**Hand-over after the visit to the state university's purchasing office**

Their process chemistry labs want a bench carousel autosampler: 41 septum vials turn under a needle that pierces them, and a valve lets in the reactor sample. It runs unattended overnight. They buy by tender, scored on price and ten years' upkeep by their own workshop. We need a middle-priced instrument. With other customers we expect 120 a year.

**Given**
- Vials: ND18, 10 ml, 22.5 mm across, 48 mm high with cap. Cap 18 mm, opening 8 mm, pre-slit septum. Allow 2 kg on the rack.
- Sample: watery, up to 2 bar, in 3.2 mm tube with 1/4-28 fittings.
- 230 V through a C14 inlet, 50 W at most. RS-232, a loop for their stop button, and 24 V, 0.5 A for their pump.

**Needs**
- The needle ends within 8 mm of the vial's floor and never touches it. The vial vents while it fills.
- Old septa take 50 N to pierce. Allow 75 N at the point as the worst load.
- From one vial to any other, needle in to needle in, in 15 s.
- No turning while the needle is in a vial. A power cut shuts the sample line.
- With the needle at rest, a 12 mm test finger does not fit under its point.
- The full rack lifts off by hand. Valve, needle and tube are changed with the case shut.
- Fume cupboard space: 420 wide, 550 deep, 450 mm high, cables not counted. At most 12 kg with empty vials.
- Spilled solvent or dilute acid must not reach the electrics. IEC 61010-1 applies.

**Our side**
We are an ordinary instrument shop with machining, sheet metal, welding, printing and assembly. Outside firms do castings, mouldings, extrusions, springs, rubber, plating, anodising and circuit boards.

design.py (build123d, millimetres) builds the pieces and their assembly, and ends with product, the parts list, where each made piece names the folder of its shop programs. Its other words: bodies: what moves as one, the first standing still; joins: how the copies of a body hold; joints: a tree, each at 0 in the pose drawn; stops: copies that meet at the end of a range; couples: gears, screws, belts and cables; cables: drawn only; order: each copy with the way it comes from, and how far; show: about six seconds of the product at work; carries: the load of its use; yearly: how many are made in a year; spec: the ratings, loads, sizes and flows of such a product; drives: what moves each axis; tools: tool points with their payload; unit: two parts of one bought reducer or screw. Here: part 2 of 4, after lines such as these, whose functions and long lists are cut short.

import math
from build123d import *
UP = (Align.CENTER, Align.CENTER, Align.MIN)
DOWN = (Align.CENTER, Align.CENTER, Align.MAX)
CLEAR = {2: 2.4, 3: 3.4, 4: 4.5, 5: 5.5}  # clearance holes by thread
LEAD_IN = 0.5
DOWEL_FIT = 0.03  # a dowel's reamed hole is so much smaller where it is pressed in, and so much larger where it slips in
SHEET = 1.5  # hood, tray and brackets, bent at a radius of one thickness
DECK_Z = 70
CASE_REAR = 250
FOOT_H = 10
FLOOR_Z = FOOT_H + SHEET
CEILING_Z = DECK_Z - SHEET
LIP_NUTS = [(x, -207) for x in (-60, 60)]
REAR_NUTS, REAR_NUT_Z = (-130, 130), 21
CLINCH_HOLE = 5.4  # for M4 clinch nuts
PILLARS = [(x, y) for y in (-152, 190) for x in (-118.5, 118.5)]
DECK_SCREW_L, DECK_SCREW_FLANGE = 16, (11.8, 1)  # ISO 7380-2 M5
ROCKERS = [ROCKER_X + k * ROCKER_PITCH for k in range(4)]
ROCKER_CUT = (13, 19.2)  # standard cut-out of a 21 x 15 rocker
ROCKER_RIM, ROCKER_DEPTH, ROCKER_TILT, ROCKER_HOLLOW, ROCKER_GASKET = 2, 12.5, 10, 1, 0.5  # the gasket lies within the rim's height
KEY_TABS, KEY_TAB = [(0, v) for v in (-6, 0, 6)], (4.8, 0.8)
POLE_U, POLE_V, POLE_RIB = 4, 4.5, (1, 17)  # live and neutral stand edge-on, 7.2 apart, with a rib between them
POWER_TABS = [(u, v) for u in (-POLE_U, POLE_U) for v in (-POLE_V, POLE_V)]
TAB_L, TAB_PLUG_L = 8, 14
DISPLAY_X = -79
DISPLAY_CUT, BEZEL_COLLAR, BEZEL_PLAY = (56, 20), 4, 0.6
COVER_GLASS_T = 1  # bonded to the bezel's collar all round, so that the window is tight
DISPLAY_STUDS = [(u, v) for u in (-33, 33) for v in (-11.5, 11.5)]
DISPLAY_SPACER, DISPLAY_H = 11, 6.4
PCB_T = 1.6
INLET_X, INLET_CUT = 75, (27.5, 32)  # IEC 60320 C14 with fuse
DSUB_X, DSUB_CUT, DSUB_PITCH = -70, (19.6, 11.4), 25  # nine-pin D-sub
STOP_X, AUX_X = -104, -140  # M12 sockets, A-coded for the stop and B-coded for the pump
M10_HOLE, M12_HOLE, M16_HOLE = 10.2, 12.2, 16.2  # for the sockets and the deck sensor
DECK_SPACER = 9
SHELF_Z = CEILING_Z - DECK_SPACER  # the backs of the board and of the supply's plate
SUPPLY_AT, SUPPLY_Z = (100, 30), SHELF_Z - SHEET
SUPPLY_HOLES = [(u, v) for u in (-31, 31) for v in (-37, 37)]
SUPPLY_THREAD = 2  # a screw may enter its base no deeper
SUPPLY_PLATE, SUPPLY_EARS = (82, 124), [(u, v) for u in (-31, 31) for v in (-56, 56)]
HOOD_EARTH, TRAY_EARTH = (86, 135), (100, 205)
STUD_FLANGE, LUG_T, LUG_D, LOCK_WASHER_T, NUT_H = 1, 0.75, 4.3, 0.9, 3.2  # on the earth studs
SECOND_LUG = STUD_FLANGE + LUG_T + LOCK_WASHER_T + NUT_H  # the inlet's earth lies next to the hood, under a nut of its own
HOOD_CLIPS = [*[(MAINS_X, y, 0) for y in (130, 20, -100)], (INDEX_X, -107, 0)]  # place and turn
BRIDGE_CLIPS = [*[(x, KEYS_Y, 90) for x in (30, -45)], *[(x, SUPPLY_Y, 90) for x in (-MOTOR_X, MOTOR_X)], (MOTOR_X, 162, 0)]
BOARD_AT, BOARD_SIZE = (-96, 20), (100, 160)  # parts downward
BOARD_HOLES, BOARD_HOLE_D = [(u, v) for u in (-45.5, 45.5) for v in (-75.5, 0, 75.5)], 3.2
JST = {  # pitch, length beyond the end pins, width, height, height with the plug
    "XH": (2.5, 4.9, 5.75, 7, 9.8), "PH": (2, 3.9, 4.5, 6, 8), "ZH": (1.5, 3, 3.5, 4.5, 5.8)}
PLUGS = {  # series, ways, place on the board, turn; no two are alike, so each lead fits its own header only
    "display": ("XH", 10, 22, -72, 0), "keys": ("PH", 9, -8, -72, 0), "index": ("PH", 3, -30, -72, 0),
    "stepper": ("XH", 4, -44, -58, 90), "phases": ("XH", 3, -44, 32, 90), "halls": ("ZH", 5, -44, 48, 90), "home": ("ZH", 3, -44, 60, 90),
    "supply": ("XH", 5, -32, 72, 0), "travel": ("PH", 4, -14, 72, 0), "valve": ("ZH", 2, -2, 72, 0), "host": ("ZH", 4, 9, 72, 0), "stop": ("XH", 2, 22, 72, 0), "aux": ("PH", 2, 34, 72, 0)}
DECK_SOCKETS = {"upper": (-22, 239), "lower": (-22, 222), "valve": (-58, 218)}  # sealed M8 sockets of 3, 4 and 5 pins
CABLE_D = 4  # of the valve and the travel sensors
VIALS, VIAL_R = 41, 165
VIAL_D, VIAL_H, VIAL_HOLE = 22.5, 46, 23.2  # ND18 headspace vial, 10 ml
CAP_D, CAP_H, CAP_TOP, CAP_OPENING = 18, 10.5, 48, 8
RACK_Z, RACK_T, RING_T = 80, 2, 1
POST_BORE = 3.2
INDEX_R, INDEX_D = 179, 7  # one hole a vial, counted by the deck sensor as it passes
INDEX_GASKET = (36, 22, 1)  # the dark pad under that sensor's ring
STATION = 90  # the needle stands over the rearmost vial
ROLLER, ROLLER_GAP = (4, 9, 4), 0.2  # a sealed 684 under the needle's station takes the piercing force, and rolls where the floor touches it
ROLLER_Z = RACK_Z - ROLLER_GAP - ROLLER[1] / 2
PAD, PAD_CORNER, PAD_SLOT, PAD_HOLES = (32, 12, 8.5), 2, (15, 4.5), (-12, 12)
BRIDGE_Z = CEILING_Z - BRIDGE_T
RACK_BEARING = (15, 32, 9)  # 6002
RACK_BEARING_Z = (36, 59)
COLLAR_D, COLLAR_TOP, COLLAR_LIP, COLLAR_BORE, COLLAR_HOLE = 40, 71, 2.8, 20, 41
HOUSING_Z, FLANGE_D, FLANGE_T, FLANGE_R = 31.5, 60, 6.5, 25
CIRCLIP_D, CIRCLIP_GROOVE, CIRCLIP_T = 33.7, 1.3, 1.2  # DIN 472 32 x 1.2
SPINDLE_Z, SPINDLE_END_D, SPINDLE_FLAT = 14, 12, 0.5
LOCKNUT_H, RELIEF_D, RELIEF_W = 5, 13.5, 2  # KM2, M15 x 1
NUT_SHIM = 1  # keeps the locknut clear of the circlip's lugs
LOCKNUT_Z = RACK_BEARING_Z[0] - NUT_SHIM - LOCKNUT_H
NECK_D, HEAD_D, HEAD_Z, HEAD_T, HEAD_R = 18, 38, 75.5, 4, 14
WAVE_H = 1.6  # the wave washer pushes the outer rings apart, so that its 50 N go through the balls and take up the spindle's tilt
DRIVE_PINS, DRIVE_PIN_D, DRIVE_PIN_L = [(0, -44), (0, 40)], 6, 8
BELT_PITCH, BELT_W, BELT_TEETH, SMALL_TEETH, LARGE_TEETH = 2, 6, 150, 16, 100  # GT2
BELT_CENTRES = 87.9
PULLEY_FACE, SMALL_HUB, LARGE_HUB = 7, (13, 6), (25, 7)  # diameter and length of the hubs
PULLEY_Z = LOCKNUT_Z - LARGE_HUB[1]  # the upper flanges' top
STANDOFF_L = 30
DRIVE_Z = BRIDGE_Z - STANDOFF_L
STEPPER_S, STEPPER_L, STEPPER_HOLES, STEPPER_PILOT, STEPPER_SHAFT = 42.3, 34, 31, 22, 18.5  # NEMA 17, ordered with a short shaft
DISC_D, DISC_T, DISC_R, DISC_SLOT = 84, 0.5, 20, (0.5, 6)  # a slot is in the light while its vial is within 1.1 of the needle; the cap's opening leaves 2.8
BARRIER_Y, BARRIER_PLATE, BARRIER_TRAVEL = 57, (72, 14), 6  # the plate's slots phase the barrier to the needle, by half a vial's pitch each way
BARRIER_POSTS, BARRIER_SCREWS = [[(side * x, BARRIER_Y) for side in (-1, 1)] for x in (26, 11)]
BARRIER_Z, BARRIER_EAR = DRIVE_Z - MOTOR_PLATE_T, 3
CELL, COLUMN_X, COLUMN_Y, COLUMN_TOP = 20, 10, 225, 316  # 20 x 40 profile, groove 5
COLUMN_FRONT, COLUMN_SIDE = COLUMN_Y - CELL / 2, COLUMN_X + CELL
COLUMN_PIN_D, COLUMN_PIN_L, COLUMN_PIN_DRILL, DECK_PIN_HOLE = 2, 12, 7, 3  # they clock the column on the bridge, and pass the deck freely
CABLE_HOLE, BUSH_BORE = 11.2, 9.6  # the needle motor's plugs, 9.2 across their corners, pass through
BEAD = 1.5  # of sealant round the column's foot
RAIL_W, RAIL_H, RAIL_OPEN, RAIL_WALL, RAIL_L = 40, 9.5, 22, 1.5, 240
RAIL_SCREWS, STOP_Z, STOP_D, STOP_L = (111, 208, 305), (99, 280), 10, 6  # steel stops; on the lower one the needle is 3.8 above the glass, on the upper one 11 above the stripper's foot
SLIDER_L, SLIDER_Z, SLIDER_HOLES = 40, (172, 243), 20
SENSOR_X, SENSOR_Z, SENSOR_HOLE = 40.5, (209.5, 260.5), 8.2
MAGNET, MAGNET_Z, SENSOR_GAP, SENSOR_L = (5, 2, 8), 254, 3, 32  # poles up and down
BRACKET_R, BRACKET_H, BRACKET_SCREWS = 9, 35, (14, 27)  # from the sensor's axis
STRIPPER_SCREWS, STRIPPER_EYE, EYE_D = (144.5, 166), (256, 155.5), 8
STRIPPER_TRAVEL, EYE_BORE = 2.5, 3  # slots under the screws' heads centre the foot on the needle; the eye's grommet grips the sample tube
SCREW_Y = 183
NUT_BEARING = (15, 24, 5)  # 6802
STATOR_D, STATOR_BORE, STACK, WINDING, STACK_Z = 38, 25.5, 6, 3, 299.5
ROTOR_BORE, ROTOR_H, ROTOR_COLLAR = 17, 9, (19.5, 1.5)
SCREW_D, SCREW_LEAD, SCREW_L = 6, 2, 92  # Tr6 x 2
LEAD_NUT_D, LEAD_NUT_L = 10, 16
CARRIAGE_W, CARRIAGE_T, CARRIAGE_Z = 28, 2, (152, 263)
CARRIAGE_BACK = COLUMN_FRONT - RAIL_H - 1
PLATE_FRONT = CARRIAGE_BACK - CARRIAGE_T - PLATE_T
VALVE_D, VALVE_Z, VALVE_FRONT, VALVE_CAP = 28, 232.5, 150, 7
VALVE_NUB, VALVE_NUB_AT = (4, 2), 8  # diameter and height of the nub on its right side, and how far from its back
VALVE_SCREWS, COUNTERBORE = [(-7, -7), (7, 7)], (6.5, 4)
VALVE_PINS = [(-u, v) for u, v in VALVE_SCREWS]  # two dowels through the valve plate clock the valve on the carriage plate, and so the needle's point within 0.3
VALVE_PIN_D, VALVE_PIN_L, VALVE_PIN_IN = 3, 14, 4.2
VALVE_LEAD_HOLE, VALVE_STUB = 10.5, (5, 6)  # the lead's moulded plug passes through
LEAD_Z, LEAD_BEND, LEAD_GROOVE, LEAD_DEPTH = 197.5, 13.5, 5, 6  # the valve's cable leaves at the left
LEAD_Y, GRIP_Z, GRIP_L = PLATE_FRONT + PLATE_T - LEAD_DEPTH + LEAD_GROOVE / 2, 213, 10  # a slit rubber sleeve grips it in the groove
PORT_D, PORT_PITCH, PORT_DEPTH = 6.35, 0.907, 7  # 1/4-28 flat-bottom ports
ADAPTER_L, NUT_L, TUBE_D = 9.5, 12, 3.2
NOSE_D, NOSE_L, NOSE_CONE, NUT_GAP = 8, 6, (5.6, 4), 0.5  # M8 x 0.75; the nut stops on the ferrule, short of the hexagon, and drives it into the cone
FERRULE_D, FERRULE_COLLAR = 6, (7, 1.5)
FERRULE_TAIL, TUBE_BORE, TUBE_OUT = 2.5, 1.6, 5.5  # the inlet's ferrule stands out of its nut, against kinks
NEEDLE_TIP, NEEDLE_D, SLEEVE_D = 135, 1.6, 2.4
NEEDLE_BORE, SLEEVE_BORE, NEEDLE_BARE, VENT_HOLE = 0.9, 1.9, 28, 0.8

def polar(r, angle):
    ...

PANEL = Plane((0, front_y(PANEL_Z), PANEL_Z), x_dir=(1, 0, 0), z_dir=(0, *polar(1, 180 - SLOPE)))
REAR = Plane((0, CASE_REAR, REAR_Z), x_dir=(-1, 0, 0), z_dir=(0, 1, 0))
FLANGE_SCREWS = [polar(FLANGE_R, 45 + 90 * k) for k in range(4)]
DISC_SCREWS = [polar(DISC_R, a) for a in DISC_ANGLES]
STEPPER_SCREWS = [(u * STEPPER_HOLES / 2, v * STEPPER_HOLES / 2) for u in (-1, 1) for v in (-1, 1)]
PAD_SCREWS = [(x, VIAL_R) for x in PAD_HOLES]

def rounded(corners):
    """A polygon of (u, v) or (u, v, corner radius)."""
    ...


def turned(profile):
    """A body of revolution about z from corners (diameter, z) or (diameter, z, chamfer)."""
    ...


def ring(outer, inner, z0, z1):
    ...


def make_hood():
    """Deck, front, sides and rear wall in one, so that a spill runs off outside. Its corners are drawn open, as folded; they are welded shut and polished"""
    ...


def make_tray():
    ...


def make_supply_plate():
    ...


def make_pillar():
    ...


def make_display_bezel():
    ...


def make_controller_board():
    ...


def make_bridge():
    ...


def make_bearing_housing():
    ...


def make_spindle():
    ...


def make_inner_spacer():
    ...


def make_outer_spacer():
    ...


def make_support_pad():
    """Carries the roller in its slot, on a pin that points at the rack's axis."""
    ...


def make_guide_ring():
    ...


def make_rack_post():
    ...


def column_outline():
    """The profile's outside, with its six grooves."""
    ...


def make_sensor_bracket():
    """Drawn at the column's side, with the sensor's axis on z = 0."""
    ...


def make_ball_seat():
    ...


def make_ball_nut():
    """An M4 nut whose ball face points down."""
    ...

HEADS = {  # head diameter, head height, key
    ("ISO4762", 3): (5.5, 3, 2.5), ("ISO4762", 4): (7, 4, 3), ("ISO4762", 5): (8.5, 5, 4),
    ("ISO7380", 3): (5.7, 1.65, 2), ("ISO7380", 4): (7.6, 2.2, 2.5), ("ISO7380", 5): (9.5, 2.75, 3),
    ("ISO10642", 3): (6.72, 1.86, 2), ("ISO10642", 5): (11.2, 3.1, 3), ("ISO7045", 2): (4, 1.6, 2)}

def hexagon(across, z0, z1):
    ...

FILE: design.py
def make_screw(standard, d, length):
    head, high, key = HEADS[standard, d]
    tip = [(0, -length), (d, -length, 0.12 * d)]
    with BuildPart() as screw:
        if standard == "ISO10642":
            add(turned([*tip, (d, -high), (head, 0), (0, 0)]))
        elif standard == "ISO4762":
            add(turned([*tip, (d, 0), (head, 0), (head, high, 0.08 * d), (0, high)]))
        else:
            add(turned([*tip, (d, 0), (0, 0)]))
            with BuildSketch(Plane.XZ):
                with BuildLine():
                    Polyline((0.3 * head, high), (0, high), (0, 0), (head / 2, 0), (head / 2, 0.15 * high))
                    RadiusArc((head / 2, 0.15 * high), (0.3 * head, high), -0.6 * head)
                make_face()
            revolve(axis=Axis.Z)
        top = 0 if standard == "ISO10642" else high
        if standard == "ISO7045":
            with Locations(Location((0, 0, top)), Location((0, 0, top), (0, 0, 90))):
                Box(key, 0.5, 0.6 * high, align=DOWN, mode=Mode.SUBTRACT)
        else:
            add(hexagon(key, top - 0.6 * high, top), mode=Mode.SUBTRACT)
    return screw.part


def make_flange_screw():
    (flange, thick), (head, high, key) = DECK_SCREW_FLANGE, HEADS["ISO7380", 5]
    with BuildPart() as screw:
        add(turned([(0, -DECK_SCREW_L), (5, -DECK_SCREW_L, 0.6), (5, 0), (flange, 0), (flange, thick, 0.3), (0, thick)]))
        with BuildSketch(Plane.XZ):
            with BuildLine():
                Polyline((0.25 * head, high), (0, high), (0, thick), (0.45 * head, thick))
                RadiusArc((0.45 * head, thick), (0.25 * head, high), -0.5 * head)
            make_face()
        revolve(axis=Axis.Z)
        add(hexagon(key, 0.4 * high, high), mode=Mode.SUBTRACT)
    return screw.part


def make_nut(d, across, high):
    with BuildPart() as nut:
        add(hexagon(across, 0, high))
        Cylinder(d / 2, high, align=UP, mode=Mode.SUBTRACT)
    return nut.part


def make_bearing_inner(bore, outside, wide):
    rim = bore + 0.32 * (outside - bore)
    return turned([(bore, 0, 0.3), (rim, 0), (rim, wide), (bore, wide, 0.3)])


def make_bearing_outer(bore, outside, wide):
    inside = bore + 0.35 * (outside - bore)
    return turned([(inside, 0), (outside, 0, 0.3), (outside, wide, 0.3), (inside, wide)])


def make_clinch_nut():
    return turned([(4, -0.9), (CLINCH_HOLE, -0.9), (CLINCH_HOLE, 0), (7.9, 0), (7.9, 2), (4, 2)])


def make_weld_stud(d, length):
    return turned([(0, 0), (d + 1.5, 0), (d + 1.5, STUD_FLANGE), (d, STUD_FLANGE), (d, length, 0.4), (0, length)])


def make_stud_spacer(length):
    return ring(7, 4.6, 0, length)


def make_standoff():
    with BuildPart() as standoff:
        add(hexagon(7, -STANDOFF_L, 0))
        add(turned([(0, 0), (4, 0), (4, 5, LEAD_IN), (0, 5)]))
        with Locations((0, 0, -STANDOFF_L)):
            Cylinder(4 / 2, 10, align=UP, mode=Mode.SUBTRACT)
    return standoff.part


def make_slot_nut():
    with BuildPart() as nut:
        with BuildSketch(Plane.YZ.offset(-4)):
            Polygon((-4, 0), (-4, -2.4), (-2.7, -3.7), (2.7, -3.7), (4, -2.4), (4, 0), (2.4, 0), (2.4, 0.8), (-2.4, 0.8), (-2.4, 0), align=None)
        extrude(amount=11.5)
        with Locations((5.9, 0, -3.5)):
            Sphere(1)
        Cylinder(4 / 2, 12, mode=Mode.SUBTRACT)
    return nut.part


def make_thumb_screw():
    with BuildPart() as screw:
        add(turned([(0, -8), (4, -8, LEAD_IN), (4, 0), (16, 0, 0.4), (16, 3.5, 0.4), (0, 3.5)]))
        with PolarLocations(8.2, 24):
            Cylinder(0.5, 3.5, align=UP, mode=Mode.SUBTRACT)
    return screw.part


def make_pin(d, length):
    return turned([(0, 0), (d, 0, 0.1 * d), (d, length, 0.1 * d), (0, length)])


FOOT_SEAT = 2.8


def make_foot():
    return turned([(4.3, 0), (4.3, 1 - FOOT_SEAT), (10.6, 1 - FOOT_SEAT), (10.6, -FOOT_SEAT), (9, -FOOT_SEAT), (9, -FOOT_H), (17, -FOOT_H, 1), (20, 0)])


def make_foot_washer():
    return ring(10.6, 4.3, -FOOT_SEAT, 1 - FOOT_SEAT)


def make_grommet():
    return turned([(EYE_BORE, 1.8), (EYE_BORE, -3.3), (12, -3.3, 0.7), (12, -SHEET), (EYE_D, -SHEET), (EYE_D, 0), (12, 0), (12, 1.8, 0.7)])


def make_cable_bush():
    """Lines deck and bridge; its collar stands up inside the column's hollow."""
    shank, collar, low = CABLE_HOLE + 0.2, CABLE_HOLE + 1, BRIDGE_Z - DECK_Z - 1
    return turned([(BUSH_BORE, 2), (collar, 2, 0.3), (collar, 0), (shank, 0), (shank, low, LEAD_IN), (BUSH_BORE, low)])


def make_column_seal():
    """A bead round the column's foot that also plugs its grooves."""
    outline = column_outline()
    with BuildPart() as seal:
        with BuildSketch():
            RectangleRounded(2 * (CELL + BEAD), CELL + 2 * BEAD, 2 * BEAD)
        extrude(amount=BEAD)
        chamfer(seal.faces().sort_by(Axis.Z)[-1].edges(), 0.8 * BEAD)
        extrude(outline, amount=BEAD, mode=Mode.SUBTRACT)
    return seal.part


def make_cover_glass():
    with BuildPart() as glass:
        Box(DISPLAY_CUT[0] - BEZEL_PLAY, DISPLAY_CUT[1] - BEZEL_PLAY, COVER_GLASS_T, align=DOWN)
    return glass.part


def make_index_gasket():
    with BuildPart() as gasket:
        with BuildSketch():
            RectangleRounded(*INDEX_GASKET[:2], 1)
            Circle(M12_HOLE / 2, mode=Mode.SUBTRACT)
        extrude(amount=INDEX_GASKET[2])
    return gasket.part


def make_edge_sleeve():
    return turned([(10.4, -8), (13, -8, LEAD_IN), (13, 0), (10.4, 0, LEAD_IN)])


def make_cable_grip():
    return ring(LEAD_GROOVE + 0.4, CABLE_D, 0, GRIP_L)


def make_wire_clip():
    """A saddle on an adhesive base; the wires run along y."""
    with BuildPart() as clip:
        Box(13, 13, 1.5, align=UP)
        with BuildSketch(Plane.XZ):
            add(rounded([(-5.5, 1), (5.5, 1), (5.5, 9.5, 2.5), (-5.5, 9.5, 2.5)]))
            add(rounded([(-4.5, 1), (4.5, 1), (4.5, 8.5, 1.5), (-4.5, 8.5, 1.5)]), mode=Mode.SUBTRACT)
        extrude(amount=2.5, both=True)
    return clip.part


def make_lock_washer():
    with BuildPart() as washer:
        add(ring(7.6, 4.1, 0, LOCK_WASHER_T))
        Box(4, 0.3, LOCK_WASHER_T, align=(Align.MIN, Align.CENTER, Align.MIN), mode=Mode.SUBTRACT)
    return washer.part


def make_end_stop():
    return turned([(4.3, 0), (STOP_D, 0, 0.3), (STOP_D, STOP_L, 0.3), (4.3, STOP_L)])


def make_magnet():
    with BuildPart() as magnet:
        Box(*MAGNET, align=(Align.CENTER, Align.MIN, Align.CENTER))
    return magnet.part


def make_ring_terminal():
    with BuildPart() as terminal:
        with BuildSketch():
            Circle(4)
            Rectangle(8, 2.8, align=(Align.MIN, Align.CENTER))
            Circle(4.3 / 2, mode=Mode.SUBTRACT)
        extrude(amount=LUG_T)
        with Locations(Location((7, 0, LUG_D / 2), (0, 90, 0))):
            Cylinder(LUG_D / 2, 10, align=UP)
    return terminal.part


# ================================================================ Bought units: rack drive

def make_wave_washer():
    """Drawn at its working height; it is 3 high when free."""
    thick = 0.4
    wave = (WAVE_H - thick) / 2
    rims = [Edge.make_spline([(*polar(d / 2, a), wave + polar(wave, 3 * a)[0]) for a in range(0, 360, 10)], periodic=True) for d in (26.4, 31.6)]
    with BuildPart() as washer:
        extrude(Face.make_surface_from_curves(*rims), amount=thick, dir=(0, 0, 1))
    return washer.part


def make_circlip():
    outer, lug, gap = CIRCLIP_D / 2, 5.4, 6.6
    with BuildPart() as clip:
        with BuildSketch():
            Circle(outer)
            with Locations((0, -0.6)):
                Circle(outer - 2.6, mode=Mode.SUBTRACT)
            with PolarLocations(outer - lug / 2, 2, 270 - 24, 96):
                Circle(lug / 2)
                Circle(2.5 / 2, mode=Mode.SUBTRACT)
            Rectangle(gap, CIRCLIP_D, align=(Align.CENTER, Align.MAX), mode=Mode.SUBTRACT)
        extrude(amount=-CIRCLIP_T)
    return clip.part


def make_sealant():
    """Fills the joint round the bearing housing's collar."""
    return turned([(COLLAR_D, CEILING_Z), (COLLAR_HOLE, CEILING_Z), (COLLAR_HOLE, DECK_Z), (COLLAR_HOLE + 3, DECK_Z), (COLLAR_D, COLLAR_TOP - LEAD_IN)])


def make_locknut():
    with BuildPart() as nut:
        add(turned([(RACK_BEARING[0], 0), (25, 0), (25, LOCKNUT_H - 1.2), (20, LOCKNUT_H), (RACK_BEARING[0], LOCKNUT_H)]))
        with PolarLocations(12.5, 4):
            Box(4, 4, LOCKNUT_H, align=UP, mode=Mode.SUBTRACT)
    return nut.part


def make_v_ring():
    bore, high = NECK_D - 0.8, HEAD_Z - COLLAR_TOP  # free, it has a bore of 16 and is 5.5 high; drawn nearly as fitted
    return turned([(bore, 1.2), (20, 0.9), (23, 0), (24.5, 0), (21, 1.4), (24, 1.8), (24, high), (bore, high)])


def make_stepper():
    with BuildPart() as motor:
        Box(STEPPER_S, STEPPER_S, STEPPER_L, align=DOWN)
        chamfer(motor.edges().filter_by(Axis.Z), 4.5)
        Cylinder(STEPPER_PILOT / 2, 2, align=UP)
        with Locations((0, 0, 2)):
            Hole(5.2 / 2, 9)
        with Locations(*STEPPER_SCREWS):
            Cylinder(3 / 2, 4.5, align=DOWN, mode=Mode.SUBTRACT)
    return motor.part


def make_stepper_shaft():
    with BuildPart() as shaft:
        add(turned([(0, -6.8), (5, -6.8), (5, STEPPER_SHAFT, 0.3), (0, STEPPER_SHAFT)]))
        with Locations((2, 0, 3)):
            Box(1, 5, STEPPER_SHAFT, align=(Align.MIN, Align.CENTER, Align.MIN), mode=Mode.SUBTRACT)
    return shaft.part


def pitch_radius(teeth):
    return teeth * BELT_PITCH / (2 * math.pi)


BELT_LEAN = math.asin((pitch_radius(SMALL_TEETH) - pitch_radius(LARGE_TEETH)) / BELT_CENTRES)
BELT_RUN = BELT_CENTRES * math.cos(BELT_LEAN)
BELT_LAND, BELT_BACK = 0.254, 0.376  # inside and outside the pitch line


def make_pulley(teeth, bore, hub, screw, screw_angles, tapped=()):
    """Its upper flange's top lies on z = 0, the hub above it and the teeth below."""
    outside, (wide, long) = 2 * (pitch_radius(teeth) - BELT_LAND), hub
    flange, low = round(outside + 3.5), -1 - PULLEY_FACE
    with BuildPart() as pulley:
        add(turned([(bore, 0), (flange, 0), (flange, -1), (outside, -1), (outside, low), (flange, low), (flange, low - 1), (bore, low - 1)]))
        add(ring(wide, bore, 0, long))
        with BuildSketch(Plane.XY.offset(-1)):
            with PolarLocations(outside / 2, teeth, 90):
                Polygon((0.3, 0.75), (-0.75, 0.45), (-0.75, -0.45), (0.3, -0.75), align=None)
        extrude(amount=-PULLEY_FACE, mode=Mode.SUBTRACT)
        with Locations(*[Plane((0, 0, long / 2), z_dir=(*polar(1, a), 0)) for a in screw_angles]):
            Cylinder(screw / 2, wide, align=UP, mode=Mode.SUBTRACT)
        for x, y in tapped:
            with Locations((x, y, 0)):
                Hole(3 / 2, 7)
    return pulley.part


def make_set_screw(d, length):
    with BuildPart() as screw:
        add(turned([(0, -length), (d, -length, 0.15 * d), (d, 0), (0, 0)]))
        add(hexagon(d / 2, -d / 2, 0), mode=Mode.SUBTRACT)
    return screw.part


def belt_point(s, h):
    """The point s along the belt from the back of the small pulley, h outside the pitch line; the large pulley lies at +x."""
    small, large = pitch_radius(SMALL_TEETH), pitch_radius(LARGE_TEETH)
    wrap = small * (math.pi / 2 + BELT_LEAN)
    if s < wrap:
        return polar(small + h, 180 - math.degrees(s / small))
    if s < wrap + BELT_RUN:
        x, y = polar(small + h, 90 - math.degrees(BELT_LEAN))
        return x + (s - wrap) * math.cos(BELT_LEAN), y - (s - wrap) * math.sin(BELT_LEAN)
    x, y = polar(large + h, 90 - math.degrees(BELT_LEAN + (s - wrap - BELT_RUN) / large))
    return BELT_CENTRES + x, y


def make_belt():
    tooth = [(-0.6, 0), (-0.3, 0.68), (0.3, 0.68), (0.6, 0)]
    half = [belt_point(k * BELT_PITCH + u, -BELT_LAND - d) for k in range(BELT_TEETH // 2 + 1) for u, d in tooth][2:-2]
    wrap = pitch_radius(SMALL_TEETH) * (math.pi / 2 + BELT_LEAN)
    a, b = belt_point(wrap, BELT_BACK), belt_point(wrap + BELT_RUN, BELT_BACK)
    with BuildPart() as belt:
        with BuildSketch():
            with BuildLine():
                Line(a, b)
                ThreePointArc(b, (BELT_CENTRES + pitch_radius(LARGE_TEETH) + BELT_BACK, 0), (b[0], -b[1]))
                Line((b[0], -b[1]), (a[0], -a[1]))
                ThreePointArc((a[0], -a[1]), (-pitch_radius(SMALL_TEETH) - BELT_BACK, 0), a)
            make_face()
            Polygon(*[(x, -y) for x, y in half], *half[::-1], align=None, mode=Mode.SUBTRACT)
        extrude(amount=BELT_W / 2, both=True)
    return belt.part


def make_light_barrier():
    with BuildPart() as barrier:
        with Locations((0, BARRIER_Y, BARRIER_Z)):
            Box(30, 10, BARRIER_EAR, align=DOWN)
        with Locations((0, 48.5, BARRIER_Z)):
            Box(8, 27, 13.5, align=DOWN)
        with Locations((0, 39, PULLEY_Z + DISC_T / 2)):
            Box(8, 10, 5, mode=Mode.SUBTRACT)
        with Locations(*[(x, y, BARRIER_Z) for x, y in BARRIER_SCREWS]):
            Hole(CLEAR[3] / 2)
    return barrier.part


INDEX_SENSOR_L = 22


def make_index_sensor():
    return turned([(0, -INDEX_SENSOR_L), (12, -INDEX_SENSOR_L, LEAD_IN), (12, 0), (22, 0), (22, 2, 0.8), (11, 2), (11, 0.5), (0, 0.5)])


def make_index_lens():
    return turned([(0, 0.5), (11, 0.5), (11, 2), (0, 2)])


# ================================================================ Bought units: vials

VIAL_NECK = CAP_D - 1


def make_vial():
    with BuildPart() as vial:
        with BuildSketch(Plane.XZ):
            add(rounded([(0, 0), (VIAL_D / 2, 0, 3.5), (VIAL_D / 2, 33, 3), (7.5, 36), (7.5, 38), (VIAL_NECK / 2, 38.5), (VIAL_NECK / 2, VIAL_H), (6.3, VIAL_H), (6.3, 35.4),
                         (VIAL_D / 2 - 1.2, 32.4, 2), (VIAL_D / 2 - 1.2, 1.2, 2.5), (0, 1.2)]))
        revolve(axis=Axis.Z)
    return vial.part


def make_cap():
    low = CAP_TOP - CAP_H
    thread = [c for k in range(4) for c in ((CAP_D, low + 1 + 2 * k), (CAP_D - 0.3, low + 1.8 + 2 * k), (CAP_D, low + 2.6 + 2 * k))]
    return turned([(VIAL_NECK, low), (CAP_D, low), *thread, (CAP_D, CAP_TOP, LEAD_IN), (CAP_OPENING, CAP_TOP), (CAP_OPENING, CAP_TOP - 0.4), (VIAL_NECK, CAP_TOP - 0.4)])


def make_septum():
    return ring(VIAL_NECK, SLEEVE_D + 0.1, VIAL_H, CAP_TOP - 0.4)  # its slit is drawn open


# ================================================================ Bought units: column and carriage

def make_rail():
    """Drawn in place on the column's left groove."""
    with BuildPart() as rail:
        with BuildSketch(Plane.XY.offset(COLUMN_TOP)):
            with Locations((0, COLUMN_FRONT - RAIL_H / 2)):
                RectangleRounded(RAIL_W, RAIL_H, 0.6)
                Rectangle(RAIL_W - 4, RAIL_H - 2 * RAIL_WALL, mode=Mode.SUBTRACT)
                Rectangle(RAIL_OPEN, RAIL_H, align=(Align.CENTER, Align.MAX), mode=Mode.SUBTRACT)
        extrude(amount=-RAIL_L)
        with Locations(*[Location((0, COLUMN_FRONT, z), (90, 0, 0)) for z in RAIL_SCREWS + STOP_Z]):
            Cylinder(CLEAR[4] / 2, RAIL_WALL, align=UP, mode=Mode.SUBTRACT)
    return rail.part


def make_slider():
    with BuildPart() as slider:
        with Locations((0, COLUMN_FRONT - RAIL_H / 2, 0)):
            Box(RAIL_W - 4.1, RAIL_H - 2 * RAIL_WALL - 0.1, SLIDER_L)
        with Locations((0, CARRIAGE_BACK, 0)):
            Box(RAIL_OPEN - 2, RAIL_H / 2, SLIDER_L, align=(Align.CENTER, Align.MIN, Align.CENTER))
        with Locations((0, COLUMN_FRONT - RAIL_WALL, 0)):  # passes the rail's screw heads
            Box(9, 5.6, SLIDER_L, mode=Mode.SUBTRACT)
        with Locations(*[Location((0, CARRIAGE_BACK, v * SLIDER_HOLES / 2), (90, 0, 0)) for v in (-1, 1)]):
            Hole(3 / 2)
    return slider.part


def make_travel_sensor():
    return turned([(0, 0), (8, 0, 0.4), (8, SENSOR_L - 3), (6, SENSOR_L - 3), (6, SENSOR_L), (0, SENSOR_L)])


def make_stator():
    with BuildPart() as stator:
        add(ring(STATOR_D, STATOR_BORE, 0, STACK))
        with PolarLocations(STATOR_BORE / 2, 12):
            Box(2.4, 1.2, STACK, align=UP, mode=Mode.SUBTRACT)
    return stator.part


def make_windings():
    with BuildPart() as windings:
        for z0, z1 in ((0, -WINDING), (STACK, STACK + WINDING)):
            add(turned([(28, z0), (STATOR_D - 3.5, z0), (STATOR_D - 3.5, z1, 0.9), (28, z1, 0.9)]))
    return windings.part


def make_hall_board():
    with BuildPart() as board:
        add(ring(STATOR_D - 4, STATOR_BORE + 0.8, STACK + WINDING, STACK + WINDING + 0.8))
        with PolarLocations(STATOR_BORE / 2 + 0.7, 3, 253, 51):
            with Locations((0, 0, STACK + 0.2)):
                Box(0.8, 2.8, WINDING, align=UP)
    return board.part


def make_rotor():
    with BuildPart() as rotor:
        add(ring(STATOR_BORE - 0.8, ROTOR_BORE, 0, ROTOR_H))
        with PolarLocations(STATOR_BORE / 2 - 0.4, 14):
            Box(4, 0.5, ROTOR_H, align=UP, mode=Mode.SUBTRACT)
    return rotor.part


def make_lead_nut():
    return turned([(SCREW_D, -1), (13, -1), (13, 0), (LEAD_NUT_D - 0.04, 0), (LEAD_NUT_D - 0.04, LEAD_NUT_L, LEAD_IN), (SCREW_D, LEAD_NUT_L)])


SCREW_END = (-6.5, 4.5)  # its M4 end, from the top of the carriage's tab


def make_lead_screw():
    low, high = SCREW_END
    return turned([(0, low), (4, low, 0.4), (4, high), (SCREW_D, high), (SCREW_D, high + SCREW_L, 0.8), (0, high + SCREW_L)])


VALVE_L = PLATE_FRONT - VALVE_FRONT
PORT_AT = PLATE_FRONT - VIAL_R


def make_valve():
    """Its back lies on z = 0; the inlet faces -x, the outlet -y. Drawn open."""
    with BuildPart() as valve:
        Cylinder(VALVE_D / 2, VALVE_L - VALVE_CAP, align=UP)
        Cylinder(VALVE_STUB[0] / 2, VALVE_STUB[1], align=DOWN)  # holds the lead
        with Locations(Plane((0, 0, VALVE_NUB_AT), z_dir=(1, 0, 0))):
            Cylinder(VALVE_NUB[0] / 2, VALVE_D / 2 + VALVE_NUB[1], align=UP)
        with Locations(*VALVE_SCREWS):
            Cylinder(3 / 2, 7, align=UP, mode=Mode.SUBTRACT)
        with Locations(*VALVE_PINS):
            Cylinder((VALVE_PIN_D + DOWEL_FIT) / 2, VALVE_PIN_IN + 1, align=UP, mode=Mode.SUBTRACT)
        for way in ((-1, 0, 0), (0, -1, 0)):
            with Locations(Plane((0, 0, PORT_AT), z_dir=way)):
                add(turned([(0, -0.75), (1.5, -0.75), (1.5, VALVE_D / 2 - PORT_DEPTH), (PORT_D, VALVE_D / 2 - PORT_DEPTH), (PORT_D, VALVE_D), (0, VALVE_D)]), mode=Mode.SUBTRACT)
    return valve.part


def make_valve_cover():
    with BuildPart() as cover:
        add(turned([(0, VALVE_L - VALVE_CAP), (VALVE_D, VALVE_L - VALVE_CAP), (VALVE_D, VALVE_L, 0.6), (0, VALVE_L)]))
        with Locations((0, 0, VALVE_L)):
            with PolarLocations(9, 2, 135):
                Hole(2, 1.2)
            with Locations((0, 0), (0, -9), (0, 7)):
                Hole(1.1, 2)
        with Locations((0, 0, VALVE_L - 1.2)):  # the two screws that close it
            with PolarLocations(9, 2, 135):
                Cylinder(1.7, 1.1, align=UP)
                add(hexagon(1.5, 0.2, 1.1), mode=Mode.SUBTRACT)
    return cover.part


NOSE_END, NUT_END = ADAPTER_L + NOSE_L, ADAPTER_L + NUT_L
FERRULE_BACK = NOSE_END + NUT_GAP + FERRULE_COLLAR[1]


def make_adapter():
    mouth, deep = NOSE_CONE
    with BuildPart() as adapter:
        add(turned([(0, -PORT_DEPTH), (PORT_D, -PORT_DEPTH, LEAD_IN), (PORT_D, 0), (NOSE_D, 0), (NOSE_D, NOSE_END, LEAD_IN), (0, NOSE_END)]))
        add(hexagon(11, 3, ADAPTER_L))
        add(turned([(0, -PORT_DEPTH), (1.5, -PORT_DEPTH), (1.5, ADAPTER_L), (TUBE_D, ADAPTER_L), (TUBE_D, NOSE_END - deep), (mouth, NOSE_END), (0, NOSE_END)]), mode=Mode.SUBTRACT)
    return adapter.part


def make_fitting_nut():
    start, bore = ADAPTER_L + NUT_GAP, FERRULE_D + 0.1
    with BuildPart() as nut:
        add(turned([(NOSE_D, start), (14, start, LEAD_IN), (14, NUT_END, LEAD_IN), (bore, NUT_END), (bore, FERRULE_BACK), (NOSE_D, FERRULE_BACK)]))
        with Locations((0, 0, ADAPTER_L)):
            with PolarLocations(7.3, 14):
                Cylinder(0.9, NUT_L, align=UP, mode=Mode.SUBTRACT)
    return nut.part


def make_ferrule(tail):
    """Drawn squeezed onto its tube; tail: how far it stands out of the nut."""
    (mouth, deep), (collar, thick), bore = NOSE_CONE, FERRULE_COLLAR, TUBE_D - 0.04
    nose, nose_z, front = TUBE_D + (mouth - TUBE_D) / 4, NOSE_END - 0.75 * deep, FERRULE_BACK - thick
    return turned([(bore, nose_z), (nose, nose_z), (mouth, NOSE_END), (mouth, front), (collar, front), (collar, FERRULE_BACK), (FERRULE_D, FERRULE_BACK),
                   (FERRULE_D, NUT_END + tail, LEAD_IN), (bore, NUT_END + tail)])


def make_sample_tube():
    """The sample line goes through the ferrule to the adapter's floor. Only its end is drawn"""
    return ring(TUBE_D, TUBE_BORE, ADAPTER_L, NUT_END + TUBE_OUT)


def make_needle():
    """Its shank's end lies on z = 0. The sleeve vents the vial from its side hole to the Luer port."""
    tip = NEEDLE_TIP - (VALVE_Z - VALVE_D / 2 - ADAPTER_L)
    hub, sleeve_end = -NUT_L - 11.5, tip + NEEDLE_BARE
    port = Plane((0, 0, hub + 1.5), z_dir=(1, 0, 1))
    with BuildPart() as needle:
        add(turned([(0, 0), (TUBE_D, 0), (TUBE_D, -NUT_L), (7.5, -NUT_L), (7.5, -NUT_L - 4.5), (4.5, -NUT_L - 6.5), (4.5, hub), (SLEEVE_D, hub), (SLEEVE_D, sleeve_end + 1.5), (NEEDLE_D, sleeve_end),
                    (0, sleeve_end)]))
        with Locations(port):
            add(turned([(0, 0), (2.4, 0), (2.4, 10), (5, 15), (5, 21), (6.5, 21), (6.5, 22), (0, 22)]))
            add(turned([(0, 0), (1, 0), (1, 15), (3.8, 16), (4.2, 22), (0, 22)]), mode=Mode.SUBTRACT)
        with Locations((0, 0, sleeve_end + 2)):
            Cylinder(SLEEVE_BORE / 2, hub + 1 - sleeve_end, align=UP, mode=Mode.SUBTRACT)
        with Locations(Location((0, 0, sleeve_end + 3), (90, 0, 0))):
            Cylinder(VENT_HOLE / 2, SLEEVE_D, align=UP, mode=Mode.SUBTRACT)
        Cylinder(NEEDLE_D / 2, -tip, align=DOWN)
        Cylinder(NEEDLE_BORE / 2, -tip, align=DOWN, mode=Mode.SUBTRACT)
        with Locations(Location((-NEEDLE_D / 2, 0, tip), (0, -70, 0))):  # the ground point
            Box(12, 4, 3, align=DOWN, mode=Mode.SUBTRACT)
    return needle.part


# ================================================================ Bought units: electrics

def make_rocker_gasket():
    """Seals a rocker's rim on the front panel."""
    with BuildPart() as gasket:
        with BuildSketch():
            RectangleRounded(15, 21, 0.6)
            Rectangle(ROCKER_CUT[0] - 0.3, ROCKER_CUT[1] - 0.3, mode=Mode.SUBTRACT)
        extrude(amount=ROCKER_GASKET)
    return gasket.part


def make_rocker_housing(well, tabs, tab, rib=None):
    with BuildPart() as housing:
        with BuildSketch(Plane.XY.offset(ROCKER_GASKET)):
            RectangleRounded(15, 21, 0.6)
        extrude(amount=ROCKER_RIM - ROCKER_GASKET)
        chamfer(housing.faces().sort_by(Axis.Z)[-1].edges(), 0.4)
        with Locations((0, 0, ROCKER_GASKET)):
            Box(ROCKER_CUT[0] - 0.3, ROCKER_CUT[1] - 0.3, ROCKER_DEPTH + ROCKER_GASKET, align=DOWN)
        with BuildSketch(Plane.YZ):  # snaps behind the panel
            end = ROCKER_CUT[1] / 2 - 0.2
            Polygon((end, -SHEET), (end + 0.7, -SHEET - 0.05), (end, -8), align=None)
            mirror(about=Plane.YZ)
        extrude(amount=2.8, both=True)
        with Locations((0, 0, -4.6)):
            Box(well, 16.9, 10, align=UP, mode=Mode.SUBTRACT)
        with Locations(Location((0, 0, ROCKER_RIM / 2), (0, 90, 0))):
            Cylinder(0.65, well + 1, mode=Mode.SUBTRACT)
        with Locations(*[(u, v, -ROCKER_DEPTH) for u, v in tabs]):
            Box(*tab, TAB_L, align=DOWN)
        if rib:
            with Locations((0, 0, -ROCKER_DEPTH)):
                Box(*rib, TAB_L, align=DOWN)
    return housing.part

def make_rocker(wide, corner):
    """Drawn level about its pivot; its face is hollow."""
    with BuildPart() as rocker:
        with BuildSketch(Plane.YZ):
            with BuildLine():
                Polyline((7.8, 2.8), (7.8, -2), (-7.8, -2), (-7.8, 2.8))
                ThreePointArc((-7.8, 2.8), (0, 2.8 - ROCKER_HOLLOW), (7.8, 2.8))
            make_face()
        extrude(amount=wide / 2, both=True)
        fillet(rocker.edges().filter_by(Axis.Z), corner)
        with Locations(Location((0, 0, 0), (0, 90, 0))):
            Cylinder(0.6, wide + 1.2)
    return rocker.part


def make_tab_plug(size, tabs, tab, rib=None):
    """Insulated push-on receptacles in one keyed housing, below z = 0."""
    with BuildPart() as plug:
        Box(*size, TAB_PLUG_L, align=DOWN)
        chamfer(plug.edges().filter_by(Axis.Z), 1)
        with Locations(*tabs):
            Box(*tab, TAB_L + LEAD_IN, align=DOWN, mode=Mode.SUBTRACT)
        with Locations(*[(u, v, -TAB_L) for u, v in tabs]):
            Cylinder(1.4, TAB_PLUG_L, align=DOWN, mode=Mode.SUBTRACT)
        if rib:
            Box(rib[0] + 0.4, rib[1] + 0.4, TAB_L + LEAD_IN, align=DOWN, mode=Mode.SUBTRACT)
    return plug.part


def make_display_board():
    with BuildPart() as board:
        Box(74, 31, PCB_T, align=DOWN)
        with Locations(*DISPLAY_STUDS):
            Hole(POST_BORE / 2)
        with Locations((0, 0, -PCB_T)):  # the ribbon's header
            Box(28, 6, 8, align=DOWN)
        Box(58, 23, DISPLAY_H, align=UP)
    return board.part


def make_display_glass():
    with BuildPart() as glass:
        with Locations((0, 0, DISPLAY_H)):
            Box(56, 20, 0.5, align=UP)
    return glass.part


INLET_TABS, INLET_DEPTH = [(-7, 3), (7, 3), (0, 7)], 24


def make_inlet():
    with BuildPart() as inlet:
        with BuildSketch():
            RectangleRounded(31, 36, 2)
        extrude(amount=3)
        with BuildSketch():
            RectangleRounded(INLET_CUT[0] - 0.4, INLET_CUT[1] - 0.4, 2.3)
        extrude(amount=-INLET_DEPTH)
        with BuildSketch(Plane.XY.offset(3)):
            Polygon((-12.3, -3.3), (12.3, -3.3), (12.3, 8.3), (7.3, 13.3), (-7.3, 13.3), (-12.3, 8.3), align=None)
        extrude(amount=-16.5, mode=Mode.SUBTRACT)
        with Locations(*[(u, v, -14) for u, v in INLET_TABS]):
            Box(2, 4, 15.5, align=UP)
        with Locations(*[(u, v, -INLET_DEPTH) for u, v in INLET_TABS]):
            Box(0.8, 6.3, TAB_L, align=DOWN)
        with BuildSketch(Plane.XZ):  # snaps behind the panel
            end = INLET_CUT[0] / 2 - 0.5
            Polygon((end, -SHEET - 7), (end + 1.1, -SHEET - 0.05), (end, -SHEET - 0.05), align=None)
            mirror(about=Plane.YZ)
        extrude(amount=4, both=True)
        with BuildSketch(Plane.XY.offset(3)):  # the fuse drawer
            with Locations((0, -10.2)):
                Rectangle(24, 8)
                Rectangle(23, 7, mode=Mode.SUBTRACT)
        extrude(amount=-1.5, mode=Mode.SUBTRACT)
    return inlet.part


TERMINALS = [SUPPLY_AT[0] - 33.25 + 9.5 * k for k in range(5)]  # x of +24 V, 0 V, earth, neutral and live


def make_supply():
    """Its terminals face -y."""
    with BuildPart() as supply:
        Box(82, 99, 6, align=UP)
        with Locations((0, 8.5, 0)):
            Box(82, 82, 30, align=UP)
        with Locations((0, 8.5, 30)):
            with GridLocations(9, 9, 7, 7):
                Hole(2.5, 2)
        with Locations((TERMINALS[2] - SUPPLY_AT[0], -40, 0)):
            Box(49, 15, 17, align=UP)
            with GridLocations(9.5, 0, 6, 1):
                Box(1.5, 15, 25, align=UP)
        with Locations(*[(x - SUPPLY_AT[0], -41, 17) for x in TERMINALS]):
            Cylinder(3.3, 2.5, align=UP)
        with Locations(*SUPPLY_HOLES):
            Cylinder(3 / 2, SUPPLY_THREAD + 1, align=UP, mode=Mode.SUBTRACT)
    return supply.part


def make_host_socket():
    """Its flange lies on z = 0 behind the panel, with two tapped bushes."""
    with BuildPart() as socket:
        with BuildSketch():
            RectangleRounded(30.8, 12.5, 1)
        extrude(amount=-1)
        with BuildSketch():
            add(rounded([(-7.4, -3.9, 2), (7.4, -3.9, 2), (8.8, 3.9, 2), (-8.8, 3.9, 2)]))
        extrude(amount=6)
        Box(19, 10.5, 10, align=DOWN)
        with GridLocations(DSUB_PITCH, 0, 2, 1):
            Cylinder(2.6, 5, align=DOWN)
            Cylinder(3 / 2, 5, align=DOWN, mode=Mode.SUBTRACT)
        with Locations(*[(2.77 * (k - 2), 1.42, 6) for k in range(5)], *[(2.77 * (k - 1.5), -1.42, 6) for k in range(4)]):
            Hole(0.55, 4)
    return socket.part


def make_jack_screw():
    with BuildPart() as screw:
        add(hexagon(4.8, 0, 4.8))
        Cylinder(3 / 2, 6, align=DOWN)
        with Locations((0, 0, 4.8)):
            Hole(1.4, 4)
    return screw.part


M12_DEPTH, M12_MOUTH = 15, (-5, 4)


def make_m12_socket(code):
    """Code A has four contacts and a keyway; code B has five and a rib, which keeps an A plug out."""
    floor, face = M12_MOUTH
    with BuildPart() as socket:
        add(turned([(0, -M12_DEPTH), (16, -M12_DEPTH, LEAD_IN), (16, 0), (20, 0), (20, face, 0.4), (12, face), (12, floor), (8.4, floor), (8.4, face - 0.5), (0, face - 0.5)]))
        with Locations((0, 4.2, floor)):
            Box(1.4, 1.4, face - 0.5 - floor, align=UP, mode=Mode.SUBTRACT if code == "A" else Mode.ADD)
        with Locations((0, 0, face)):
            with PolarLocations(2.75, 4, 45):
                Hole(0.55, 8)
            if code == "B":
                Hole(0.55, 8)
    return socket.part


def make_stop_plug():
    floor, face = M12_MOUTH
    return turned([(8.6, floor + 1), (12, floor + 1, LEAD_IN), (12, face), (14.5, face), (14.5, face + 16, 1.5), (0, face + 16), (0, face - 0.3), (8.6, face - 0.3)])


M8_DEPTH, M8_TAILS, M8_MOUTH, M8_PLUG_H = 12, 3, (-4, 3), 32


def make_deck_socket(pins):
    floor, face = M8_MOUTH
    with BuildPart() as socket:
        add(turned([(0, -M8_DEPTH - M8_TAILS), (5, -M8_DEPTH - M8_TAILS), (5, -M8_DEPTH), (10, -M8_DEPTH, LEAD_IN), (10, 0), (13, 0), (13, face, 0.4), (8, face), (8, floor),
                    (5.4, floor), (5.4, face - 0.5), (0, face - 0.5)]))
        with Locations((0, 0, face)):
            with PolarLocations(1.7, pins):
                Hole(0.5, 6)
    return socket.part


def make_deck_plug():
    """Moulded onto its lead."""
    floor, face = M8_MOUTH
    return turned([(5.6, floor + 0.5), (8, floor + 0.5, 0.4), (8, face), (10, face), (10, M8_PLUG_H - 9), (6.5, M8_PLUG_H), (0, M8_PLUG_H), (0, face - 0.3), (5.6, face - 0.3)])


def make_plug(name):
    """A keyed header with its plug seated."""
    series, ways = PLUGS[name][:2]
    pitch, beyond, wide, high, top = JST[series]
    long = (ways - 1) * pitch
    with BuildPart() as plug:
        Box(long + beyond, wide, high, align=UP)
        Box(long + 0.65 * beyond, 0.7 * wide, top, align=UP)
        with Locations((0, -0.35 * wide, high)):
            with GridLocations(long, 0, 2, 1):
                Box(0.8, 0.8, 1, align=UP)
    return plug.part


# ================================================================ Places

def at(x, y, z, way=(0, 0, 1), x_dir=None):
    """A place whose z axis points that way."""
    return Plane((x, y, z), x_dir=x_dir or ((1, 0, 0) if abs(way[0]) < 0.5 else (0, 0, 1)), z_dir=way).location


def on_panel(u, v=0, w=0):
    return PANEL.location * Location((u, v, w))


def on_rear(x, w=0):
    return REAR.location * Location((-x, 0, w))


BELOW, FORWARD, BACKWARD, LEFTWARD, RIGHTWARD = (0, 0, -1), (0, -1, 0), (0, 1, 0), (-1, 0, 0), (1, 0, 0)
FLIP = Location((0, 0, 0), (180, 0, 0))
VIAL_PLACES = [Location((*polar(VIAL_R, STATION + k * 360 / VIALS), RACK_Z + RACK_T)) for k in range(VIALS)]
SIDE_SCREWS = [z + v for z in SENSOR_Z for v in BRACKET_SCREWS] + list(STRIPPER_SCREWS)
PORTS = [at(-VALVE_D / 2, VIAL_R, VALVE_Z, LEFTWARD), at(0, VIAL_R, VALVE_Z - VALVE_D / 2, BELOW)]
DISPLAY_BACK = -SHEET - DISPLAY_SPACER
SENSOR_Y = CARRIAGE_BACK + MAGNET[1] + SENSOR_GAP
INDEX_Z = DECK_Z + 0.85 * INDEX_GASKET[2]  # the sensor's ring squeezes its pad
BOARD, SUPPLY = at(*BOARD_AT, SHELF_Z, BELOW, LEFTWARD), at(*SUPPLY_AT, SUPPLY_Z, BELOW)
BOARD_STUDS = [(BOARD_AT[0] + u, BOARD_AT[1] + v) for u, v in BOARD_HOLES]
SUPPLY_STUDS, SUPPLY_SCREWS = [[(SUPPLY_AT[0] + u, SUPPLY_AT[1] + v) for u, v in places] for places in (SUPPLY_EARS, SUPPLY_HOLES)]
TAB_FACES = [Location((0, SCREW_Y, CARRIAGE_Z[1])), at(0, SCREW_Y, CARRIAGE_Z[1] - CARRIAGE_T, BELOW)]
HOOD_STUD, TRAY_STUD = at(*HOOD_EARTH, CEILING_Z, BELOW), at(*TRAY_EARTH, FLOOR_Z)
LUGS = {  # stud, height, turn
    "inlet": (HOOD_STUD, STUD_FLANGE, 270), "supply": (HOOD_STUD, SECOND_LUG, 90), "strap": (HOOD_STUD, SECOND_LUG + LUG_T, 0), "tray": (TRAY_STUD, STUD_FLANGE, 180)}


def on_board(name):
    _, _, u, v, turn = PLUGS[name]
    return BOARD * Location((u, v, PCB_T), (0, 0, turn))


def plug_piece(name):
    series, ways = PLUGS[name][:2]
    return f"Plug {ways}-way" + f" {series}" * (series != "XH")


if __name__ == "__main__":
    pillar, guide_ring, rack_post, bracket = make_pillar(), make_guide_ring(), make_rack_post(), make_sensor_bracket()
    vial, cap, septum, slider, sensor = make_vial(), make_cap(), make_septum(), make_slider(), make_travel_sensor()
    foot, foot_washer, clinch_nut, deck_plug = make_foot(), make_foot_washer(), make_clinch_nut(), make_deck_plug()
    standoff, slot_nut, end_stop, wire_clip, terminal = make_standoff(), make_slot_nut(), make_end_stop(), make_wire_clip(), make_ring_terminal()
    adapter, fitting_nut, thumb_screw = make_adapter(), make_fitting_nut(), make_thumb_screw()
    key_housing, key, key_plug = make_rocker_housing(10.3, KEY_TABS, KEY_TAB), make_rocker(10, 1.5), make_tab_plug((9, 17), KEY_TABS, (4.8, 0.77))
    rocker_gasket = make_rocker_gasket()
    nut_m3, nut_m4, nut_m8, socket_nut = make_nut(3, 5.5, 2.4), make_nut(4, 7, NUT_H), make_nut(8, 13, 4), make_nut(16, 19, 3)
    lock_washer, washer_m3, small_set_screw = make_lock_washer(), ring(7, 3.2, 0, 0.5), make_set_screw(3, 4)
    stud_m3, display_spacer, deck_spacer = make_weld_stud(3, 16), make_stud_spacer(DISPLAY_SPACER), make_stud_spacer(DECK_SPACER)
    jack_screw, deck_nut, deck_screw, ball_nut, ball_seat = make_jack_screw(), make_nut(10, 12, 2.5), make_flange_screw(), make_ball_nut(), make_ball_seat()
    drive_pin, column_pin, valve_pin = make_pin(DRIVE_PIN_D, DRIVE_PIN_L), make_pin(COLUMN_PIN_D, COLUMN_PIN_L), make_pin(VALVE_PIN_D, VALVE_PIN_L)
    rack_inner, rack_outer = make_bearing_inner(*RACK_BEARING), make_bearing_outer(*RACK_BEARING)
    nut_inner, nut_outer = make_bearing_inner(*NUT_BEARING), make_bearing_outer(*NUT_BEARING)
    button = {size: make_screw("ISO7380", *size) for size in ((3, 4), (3, 6), (3, 8), (3, 30), (4, 6), (4, 8), (4, 12))}
    socket = {size: make_screw("ISO4762", *size) for size in ((3, 6), (3, 10), (3, 16), (4, 12), (4, 16), (5, 20))}
    sunk_3, sunk_5, pan_2 = make_screw("ISO10642", 3, 6), make_screw("ISO10642", 5, 16), make_screw("ISO7045", 2, 6)
    stepper_at = at(0, -BELT_CENTRES, DRIVE_Z, BELOW)
    valve_at = at(0, PLATE_FRONT, VALVE_Z, FORWARD)
    roller_at = at(0, VIAL_R - ROLLER[2] / 2, ROLLER_Z, BACKWARD)
    assembly = Compound(children=[
        Location() * make_hood(),  # Hood-1
        Location() * make_tray(),  # Tray-1
        *[Location((x, y, FLOOR_Z)) * pillar for x, y in PILLARS],  # Pillar
        *[Location((x, y, DECK_Z)) * deck_screw for x, y in PILLARS],  # Deck screw
        *[Location((x, y, FOOT_H)) * foot for x, y in PILLARS],  # Foot
        *[Location((x, y, FOOT_H)) * foot_washer for x, y in PILLARS],  # Foot washer
        *[at(x, y, FOOT_H - FOOT_SEAT, BELOW) * button[4, 12] for x, y in PILLARS],  # Foot screw
        *[Location((x, y, FLOOR_Z + SHEET)) * clinch_nut for x, y in LIP_NUTS],  # Clinch nut
        *[at(x, CASE_REAR - 2 * SHEET, REAR_NUT_Z, FORWARD) * clinch_nut for x in REAR_NUTS],  # Clinch nut
        *[at(x, y, FOOT_H, BELOW) * button[4, 6] for x, y in LIP_NUTS],  # Case screw
        *[at(x, CASE_REAR, REAR_NUT_Z, BACKWARD) * button[4, 6] for x in REAR_NUTS],  # Case screw
        on_panel(DISPLAY_X) * make_display_bezel(),  # Display bezel-1
        on_panel(DISPLAY_X, 0, -BEZEL_COLLAR) * make_cover_glass(),  # Cover glass-1
        on_panel(DISPLAY_X, 0, DISPLAY_BACK) * make_display_board(),  # Display board-1
        on_panel(DISPLAY_X, 0, DISPLAY_BACK) * make_display_glass(),  # Display glass-1
        *[on_panel(DISPLAY_X + u, v, -SHEET) * FLIP * stud_m3 for u, v in DISPLAY_STUDS],  # Display stud
        *[on_panel(DISPLAY_X + u, v, -SHEET) * FLIP * display_spacer for u, v in DISPLAY_STUDS],  # Display spacer
        *[on_panel(DISPLAY_X + u, v, DISPLAY_BACK - PCB_T) * FLIP * nut_m3 for u, v in DISPLAY_STUDS],  # Display nut
        *[on_panel(x) * key_housing for x in ROCKERS[:3]],  # Key housing
        *[on_panel(x, 0, ROCKER_RIM / 2) * key for x in ROCKERS[:3]],  # Key rocker
        *[on_panel(x, 0, -ROCKER_DEPTH) * key_plug for x in ROCKERS[:3]],  # Key plug
        *[on_panel(x) * rocker_gasket for x in ROCKERS[:3]],  # Key gasket
        on_panel(ROCKERS[3]) * rocker_gasket,  # Power switch gasket-1
        on_panel(ROCKERS[3]) * make_rocker_housing(11.3, POWER_TABS, KEY_TAB[::-1], POLE_RIB),  # Power switch housing-1
        on_panel(ROCKERS[3], 0, ROCKER_RIM / 2) * Rot(-ROCKER_TILT, 0, 0) * make_rocker(11, 0.5),  # Power rocker-1
        on_panel(ROCKERS[3], 0, -ROCKER_DEPTH) * make_tab_plug((14, 19), POWER_TABS, (0.77, 4.8), POLE_RIB),  # Power switch plug-1
        on_rear(INLET_X) * make_inlet(),  # Mains inlet-1
        on_rear(INLET_X, -INLET_DEPTH) * make_tab_plug((22, 24), INLET_TABS, (0.77, 6.3)),  # Inlet plug-1
        on_rear(DSUB_X, -SHEET) * make_host_socket(),  # Host socket-1
        *[on_rear(DSUB_X + u * DSUB_PITCH / 2) * jack_screw for u in (-1, 1)],  # Jack screw
        on_rear(STOP_X) * make_m12_socket("A"),  # Rear socket-1
        on_rear(AUX_X) * make_m12_socket("B"),  # Pump socket-1
        *[on_rear(x, -SHEET) * FLIP * socket_nut for x in (STOP_X, AUX_X)],  # Socket nut
        on_rear(STOP_X) * make_stop_plug(),  # Stop plug-1
        *[at(x, y, CEILING_Z, BELOW) * stud_m3 for x, y in BOARD_STUDS + SUPPLY_STUDS],  # Deck stud
        *[at(x, y, CEILING_Z, BELOW) * deck_spacer for x, y in BOARD_STUDS + SUPPLY_STUDS],  # Deck spacer
        *[at(x, y, SHELF_Z - PCB_T, BELOW) * nut_m3 for x, y in BOARD_STUDS],  # Board nut
        *[at(x, y, SUPPLY_Z, BELOW) * nut_m3 for x, y in SUPPLY_STUDS],  # Supply nut
        Location((*SUPPLY_AT, SUPPLY_Z)) * make_supply_plate(),  # Supply plate-1
        SUPPLY * make_supply(),  # Power supply-1
        *[Location((x, y, SHELF_Z)) * washer_m3 for x, y in SUPPLY_SCREWS],  # Supply washer
        *[Location((x, y, SHELF_Z + 0.5)) * button[3, 4] for x, y in SUPPLY_SCREWS],  # Supply screw
        HOOD_STUD * make_weld_stud(4, 16),  # Hood earth stud-1
        TRAY_STUD * make_weld_stud(4, 8),  # Tray earth stud-1
        *[stud * Location((0, 0, z), (0, 0, turn)) * terminal for stud, z, turn in LUGS.values()],  # Ring terminal
        *[stud * Location((0, 0, z + LUG_T)) * lock_washer for stud, z, _ in LUGS.values() if z != SECOND_LUG],  # Lock washer
        *[stud * Location((0, 0, z + LUG_T + LOCK_WASHER_T)) * nut_m4 for stud, z, _ in LUGS.values() if z != SECOND_LUG],  # Earth nut
        *[Location((x, y, z), (0, 0, turn)) * FLIP * wire_clip for z, clips in ((CEILING_Z, HOOD_CLIPS), (BRIDGE_Z, BRIDGE_CLIPS)) for x, y, turn in clips],  # Wire clip
        BOARD * make_controller_board(),  # Controller board-1
        on_board("stop") * make_plug("stop"),  # Plug 2-way-1
        on_board("phases") * make_plug("phases"),  # Plug 3-way-1
        on_board("stepper") * make_plug("stepper"),  # Plug 4-way-1
        on_board("supply") * make_plug("supply"),  # Plug 5-way-1
        on_board("display") * make_plug("display"),  # Plug 10-way-1
        on_board("aux") * make_plug("aux"),  # Plug 2-way PH-1
        on_board("index") * make_plug("index"),  # Plug 3-way PH-1
        on_board("travel") * make_plug("travel"),  # Plug 4-way PH-1
        on_board("keys") * make_plug("keys"),  # Plug 9-way PH-1
        on_board("valve") * make_plug("valve"),  # Plug 2-way ZH-1
        on_board("home") * make_plug("home"),  # Plug 3-way ZH-1
        on_board("host") * make_plug("host"),  # Plug 4-way ZH-1
        on_board("halls") * make_plug("halls"),  # Plug 5-way ZH-1
        Location((*DECK_SOCKETS["upper"], DECK_Z)) * make_deck_socket(3),  # Upper socket-1
        Location((*DECK_SOCKETS["lower"], DECK_Z)) * make_deck_socket(4),  # Lower socket-1
        Location((*DECK_SOCKETS["valve"], DECK_Z)) * make_deck_socket(5),  # Valve socket-1
        Location((*DECK_SOCKETS["upper"], DECK_Z)) * deck_plug,  # Upper plug-1
        Location((*DECK_SOCKETS["lower"], DECK_Z)) * deck_plug,  # Lower plug-1
        Location((*DECK_SOCKETS["valve"], DECK_Z)) * deck_plug,  # Valve plug-1
        *[at(x, y, CEILING_Z, BELOW) * deck_nut for x, y in DECK_SOCKETS.values()],  # Deck socket nut
        Location((0, -INDEX_R, DECK_Z)) * make_index_gasket(),  # Index gasket-1
        Location((0, -INDEX_R, INDEX_Z)) * make_index_sensor(),  # Index sensor-1
        Location((0, -INDEX_R, INDEX_Z)) * make_index_lens(),  # Index lens-1
        at(0, -INDEX_R, CEILING_Z, BELOW) * make_nut(12, 15, 2.5),  # Panel nut-1
        Location((0, VIAL_R, DECK_Z)) * make_support_pad(),  # Support pad-1
        at(0, VIAL_R - PAD[1] / 2, ROLLER_Z, BACKWARD) * make_pin(ROLLER[0], PAD[1]),  # Roller pin-1
        roller_at * make_bearing_inner(*ROLLER),  # Roller inner-1
        roller_at * make_bearing_outer(*ROLLER),  # Roller outer-1
        *[at(x, y, BRIDGE_Z, BELOW) * socket[4, 16] for x, y in PAD_SCREWS],  # Pad screw
        Location((0, 0, BRIDGE_Z)) * make_bridge(),  # Bridge-1
        Location((COLUMN_X, COLUMN_Y, DECK_Z)) * make_cable_bush(),  # Cable bush-1
        Location() * make_bearing_housing(),  # Bearing housing-1
        Location() * make_sealant(),  # Sealant-1
        *[at(x, y, BRIDGE_Z - FLANGE_T, BELOW) * socket[4, 12] for x, y in FLANGE_SCREWS],  # Housing screw
        *[Location((0, 0, z)) * rack_outer for z in RACK_BEARING_Z],  # Spindle bearing outer
        *[Location((0, 0, z)) * rack_inner for z in RACK_BEARING_Z],  # Spindle bearing inner
        Location((0, 0, RACK_BEARING_Z[0] + RACK_BEARING[2])) * make_inner_spacer(),  # Inner spacer-1
        Location((0, 0, RACK_BEARING_Z[0] + RACK_BEARING[2])) * make_outer_spacer(),  # Outer spacer-1
        Location((0, 0, RACK_BEARING_Z[1] - WAVE_H)) * make_wave_washer(),  # Wave washer-1
        Location((0, 0, RACK_BEARING_Z[0])) * make_circlip(),  # Circlip-1
        Location() * make_spindle(),  # Spindle-1
        Location((0, 0, COLLAR_TOP)) * make_v_ring(),  # V-ring-1
        Location((0, 0, LOCKNUT_Z + LOCKNUT_H)) * ring(21, 15.1, 0, NUT_SHIM),  # Locknut shim-1
        Location((0, 0, LOCKNUT_Z)) * make_locknut(),  # Locknut-1
        Location((0, 0, PULLEY_Z)) * make_pulley(LARGE_TEETH, SPINDLE_END_D, LARGE_HUB, 4, [0], DISC_SCREWS),  # Large pulley-1
        at(SPINDLE_END_D / 2 - SPINDLE_FLAT + 6, 0, PULLEY_Z + LARGE_HUB[1] / 2, RIGHTWARD) * make_set_screw(4, 6),  # Large set screw-1
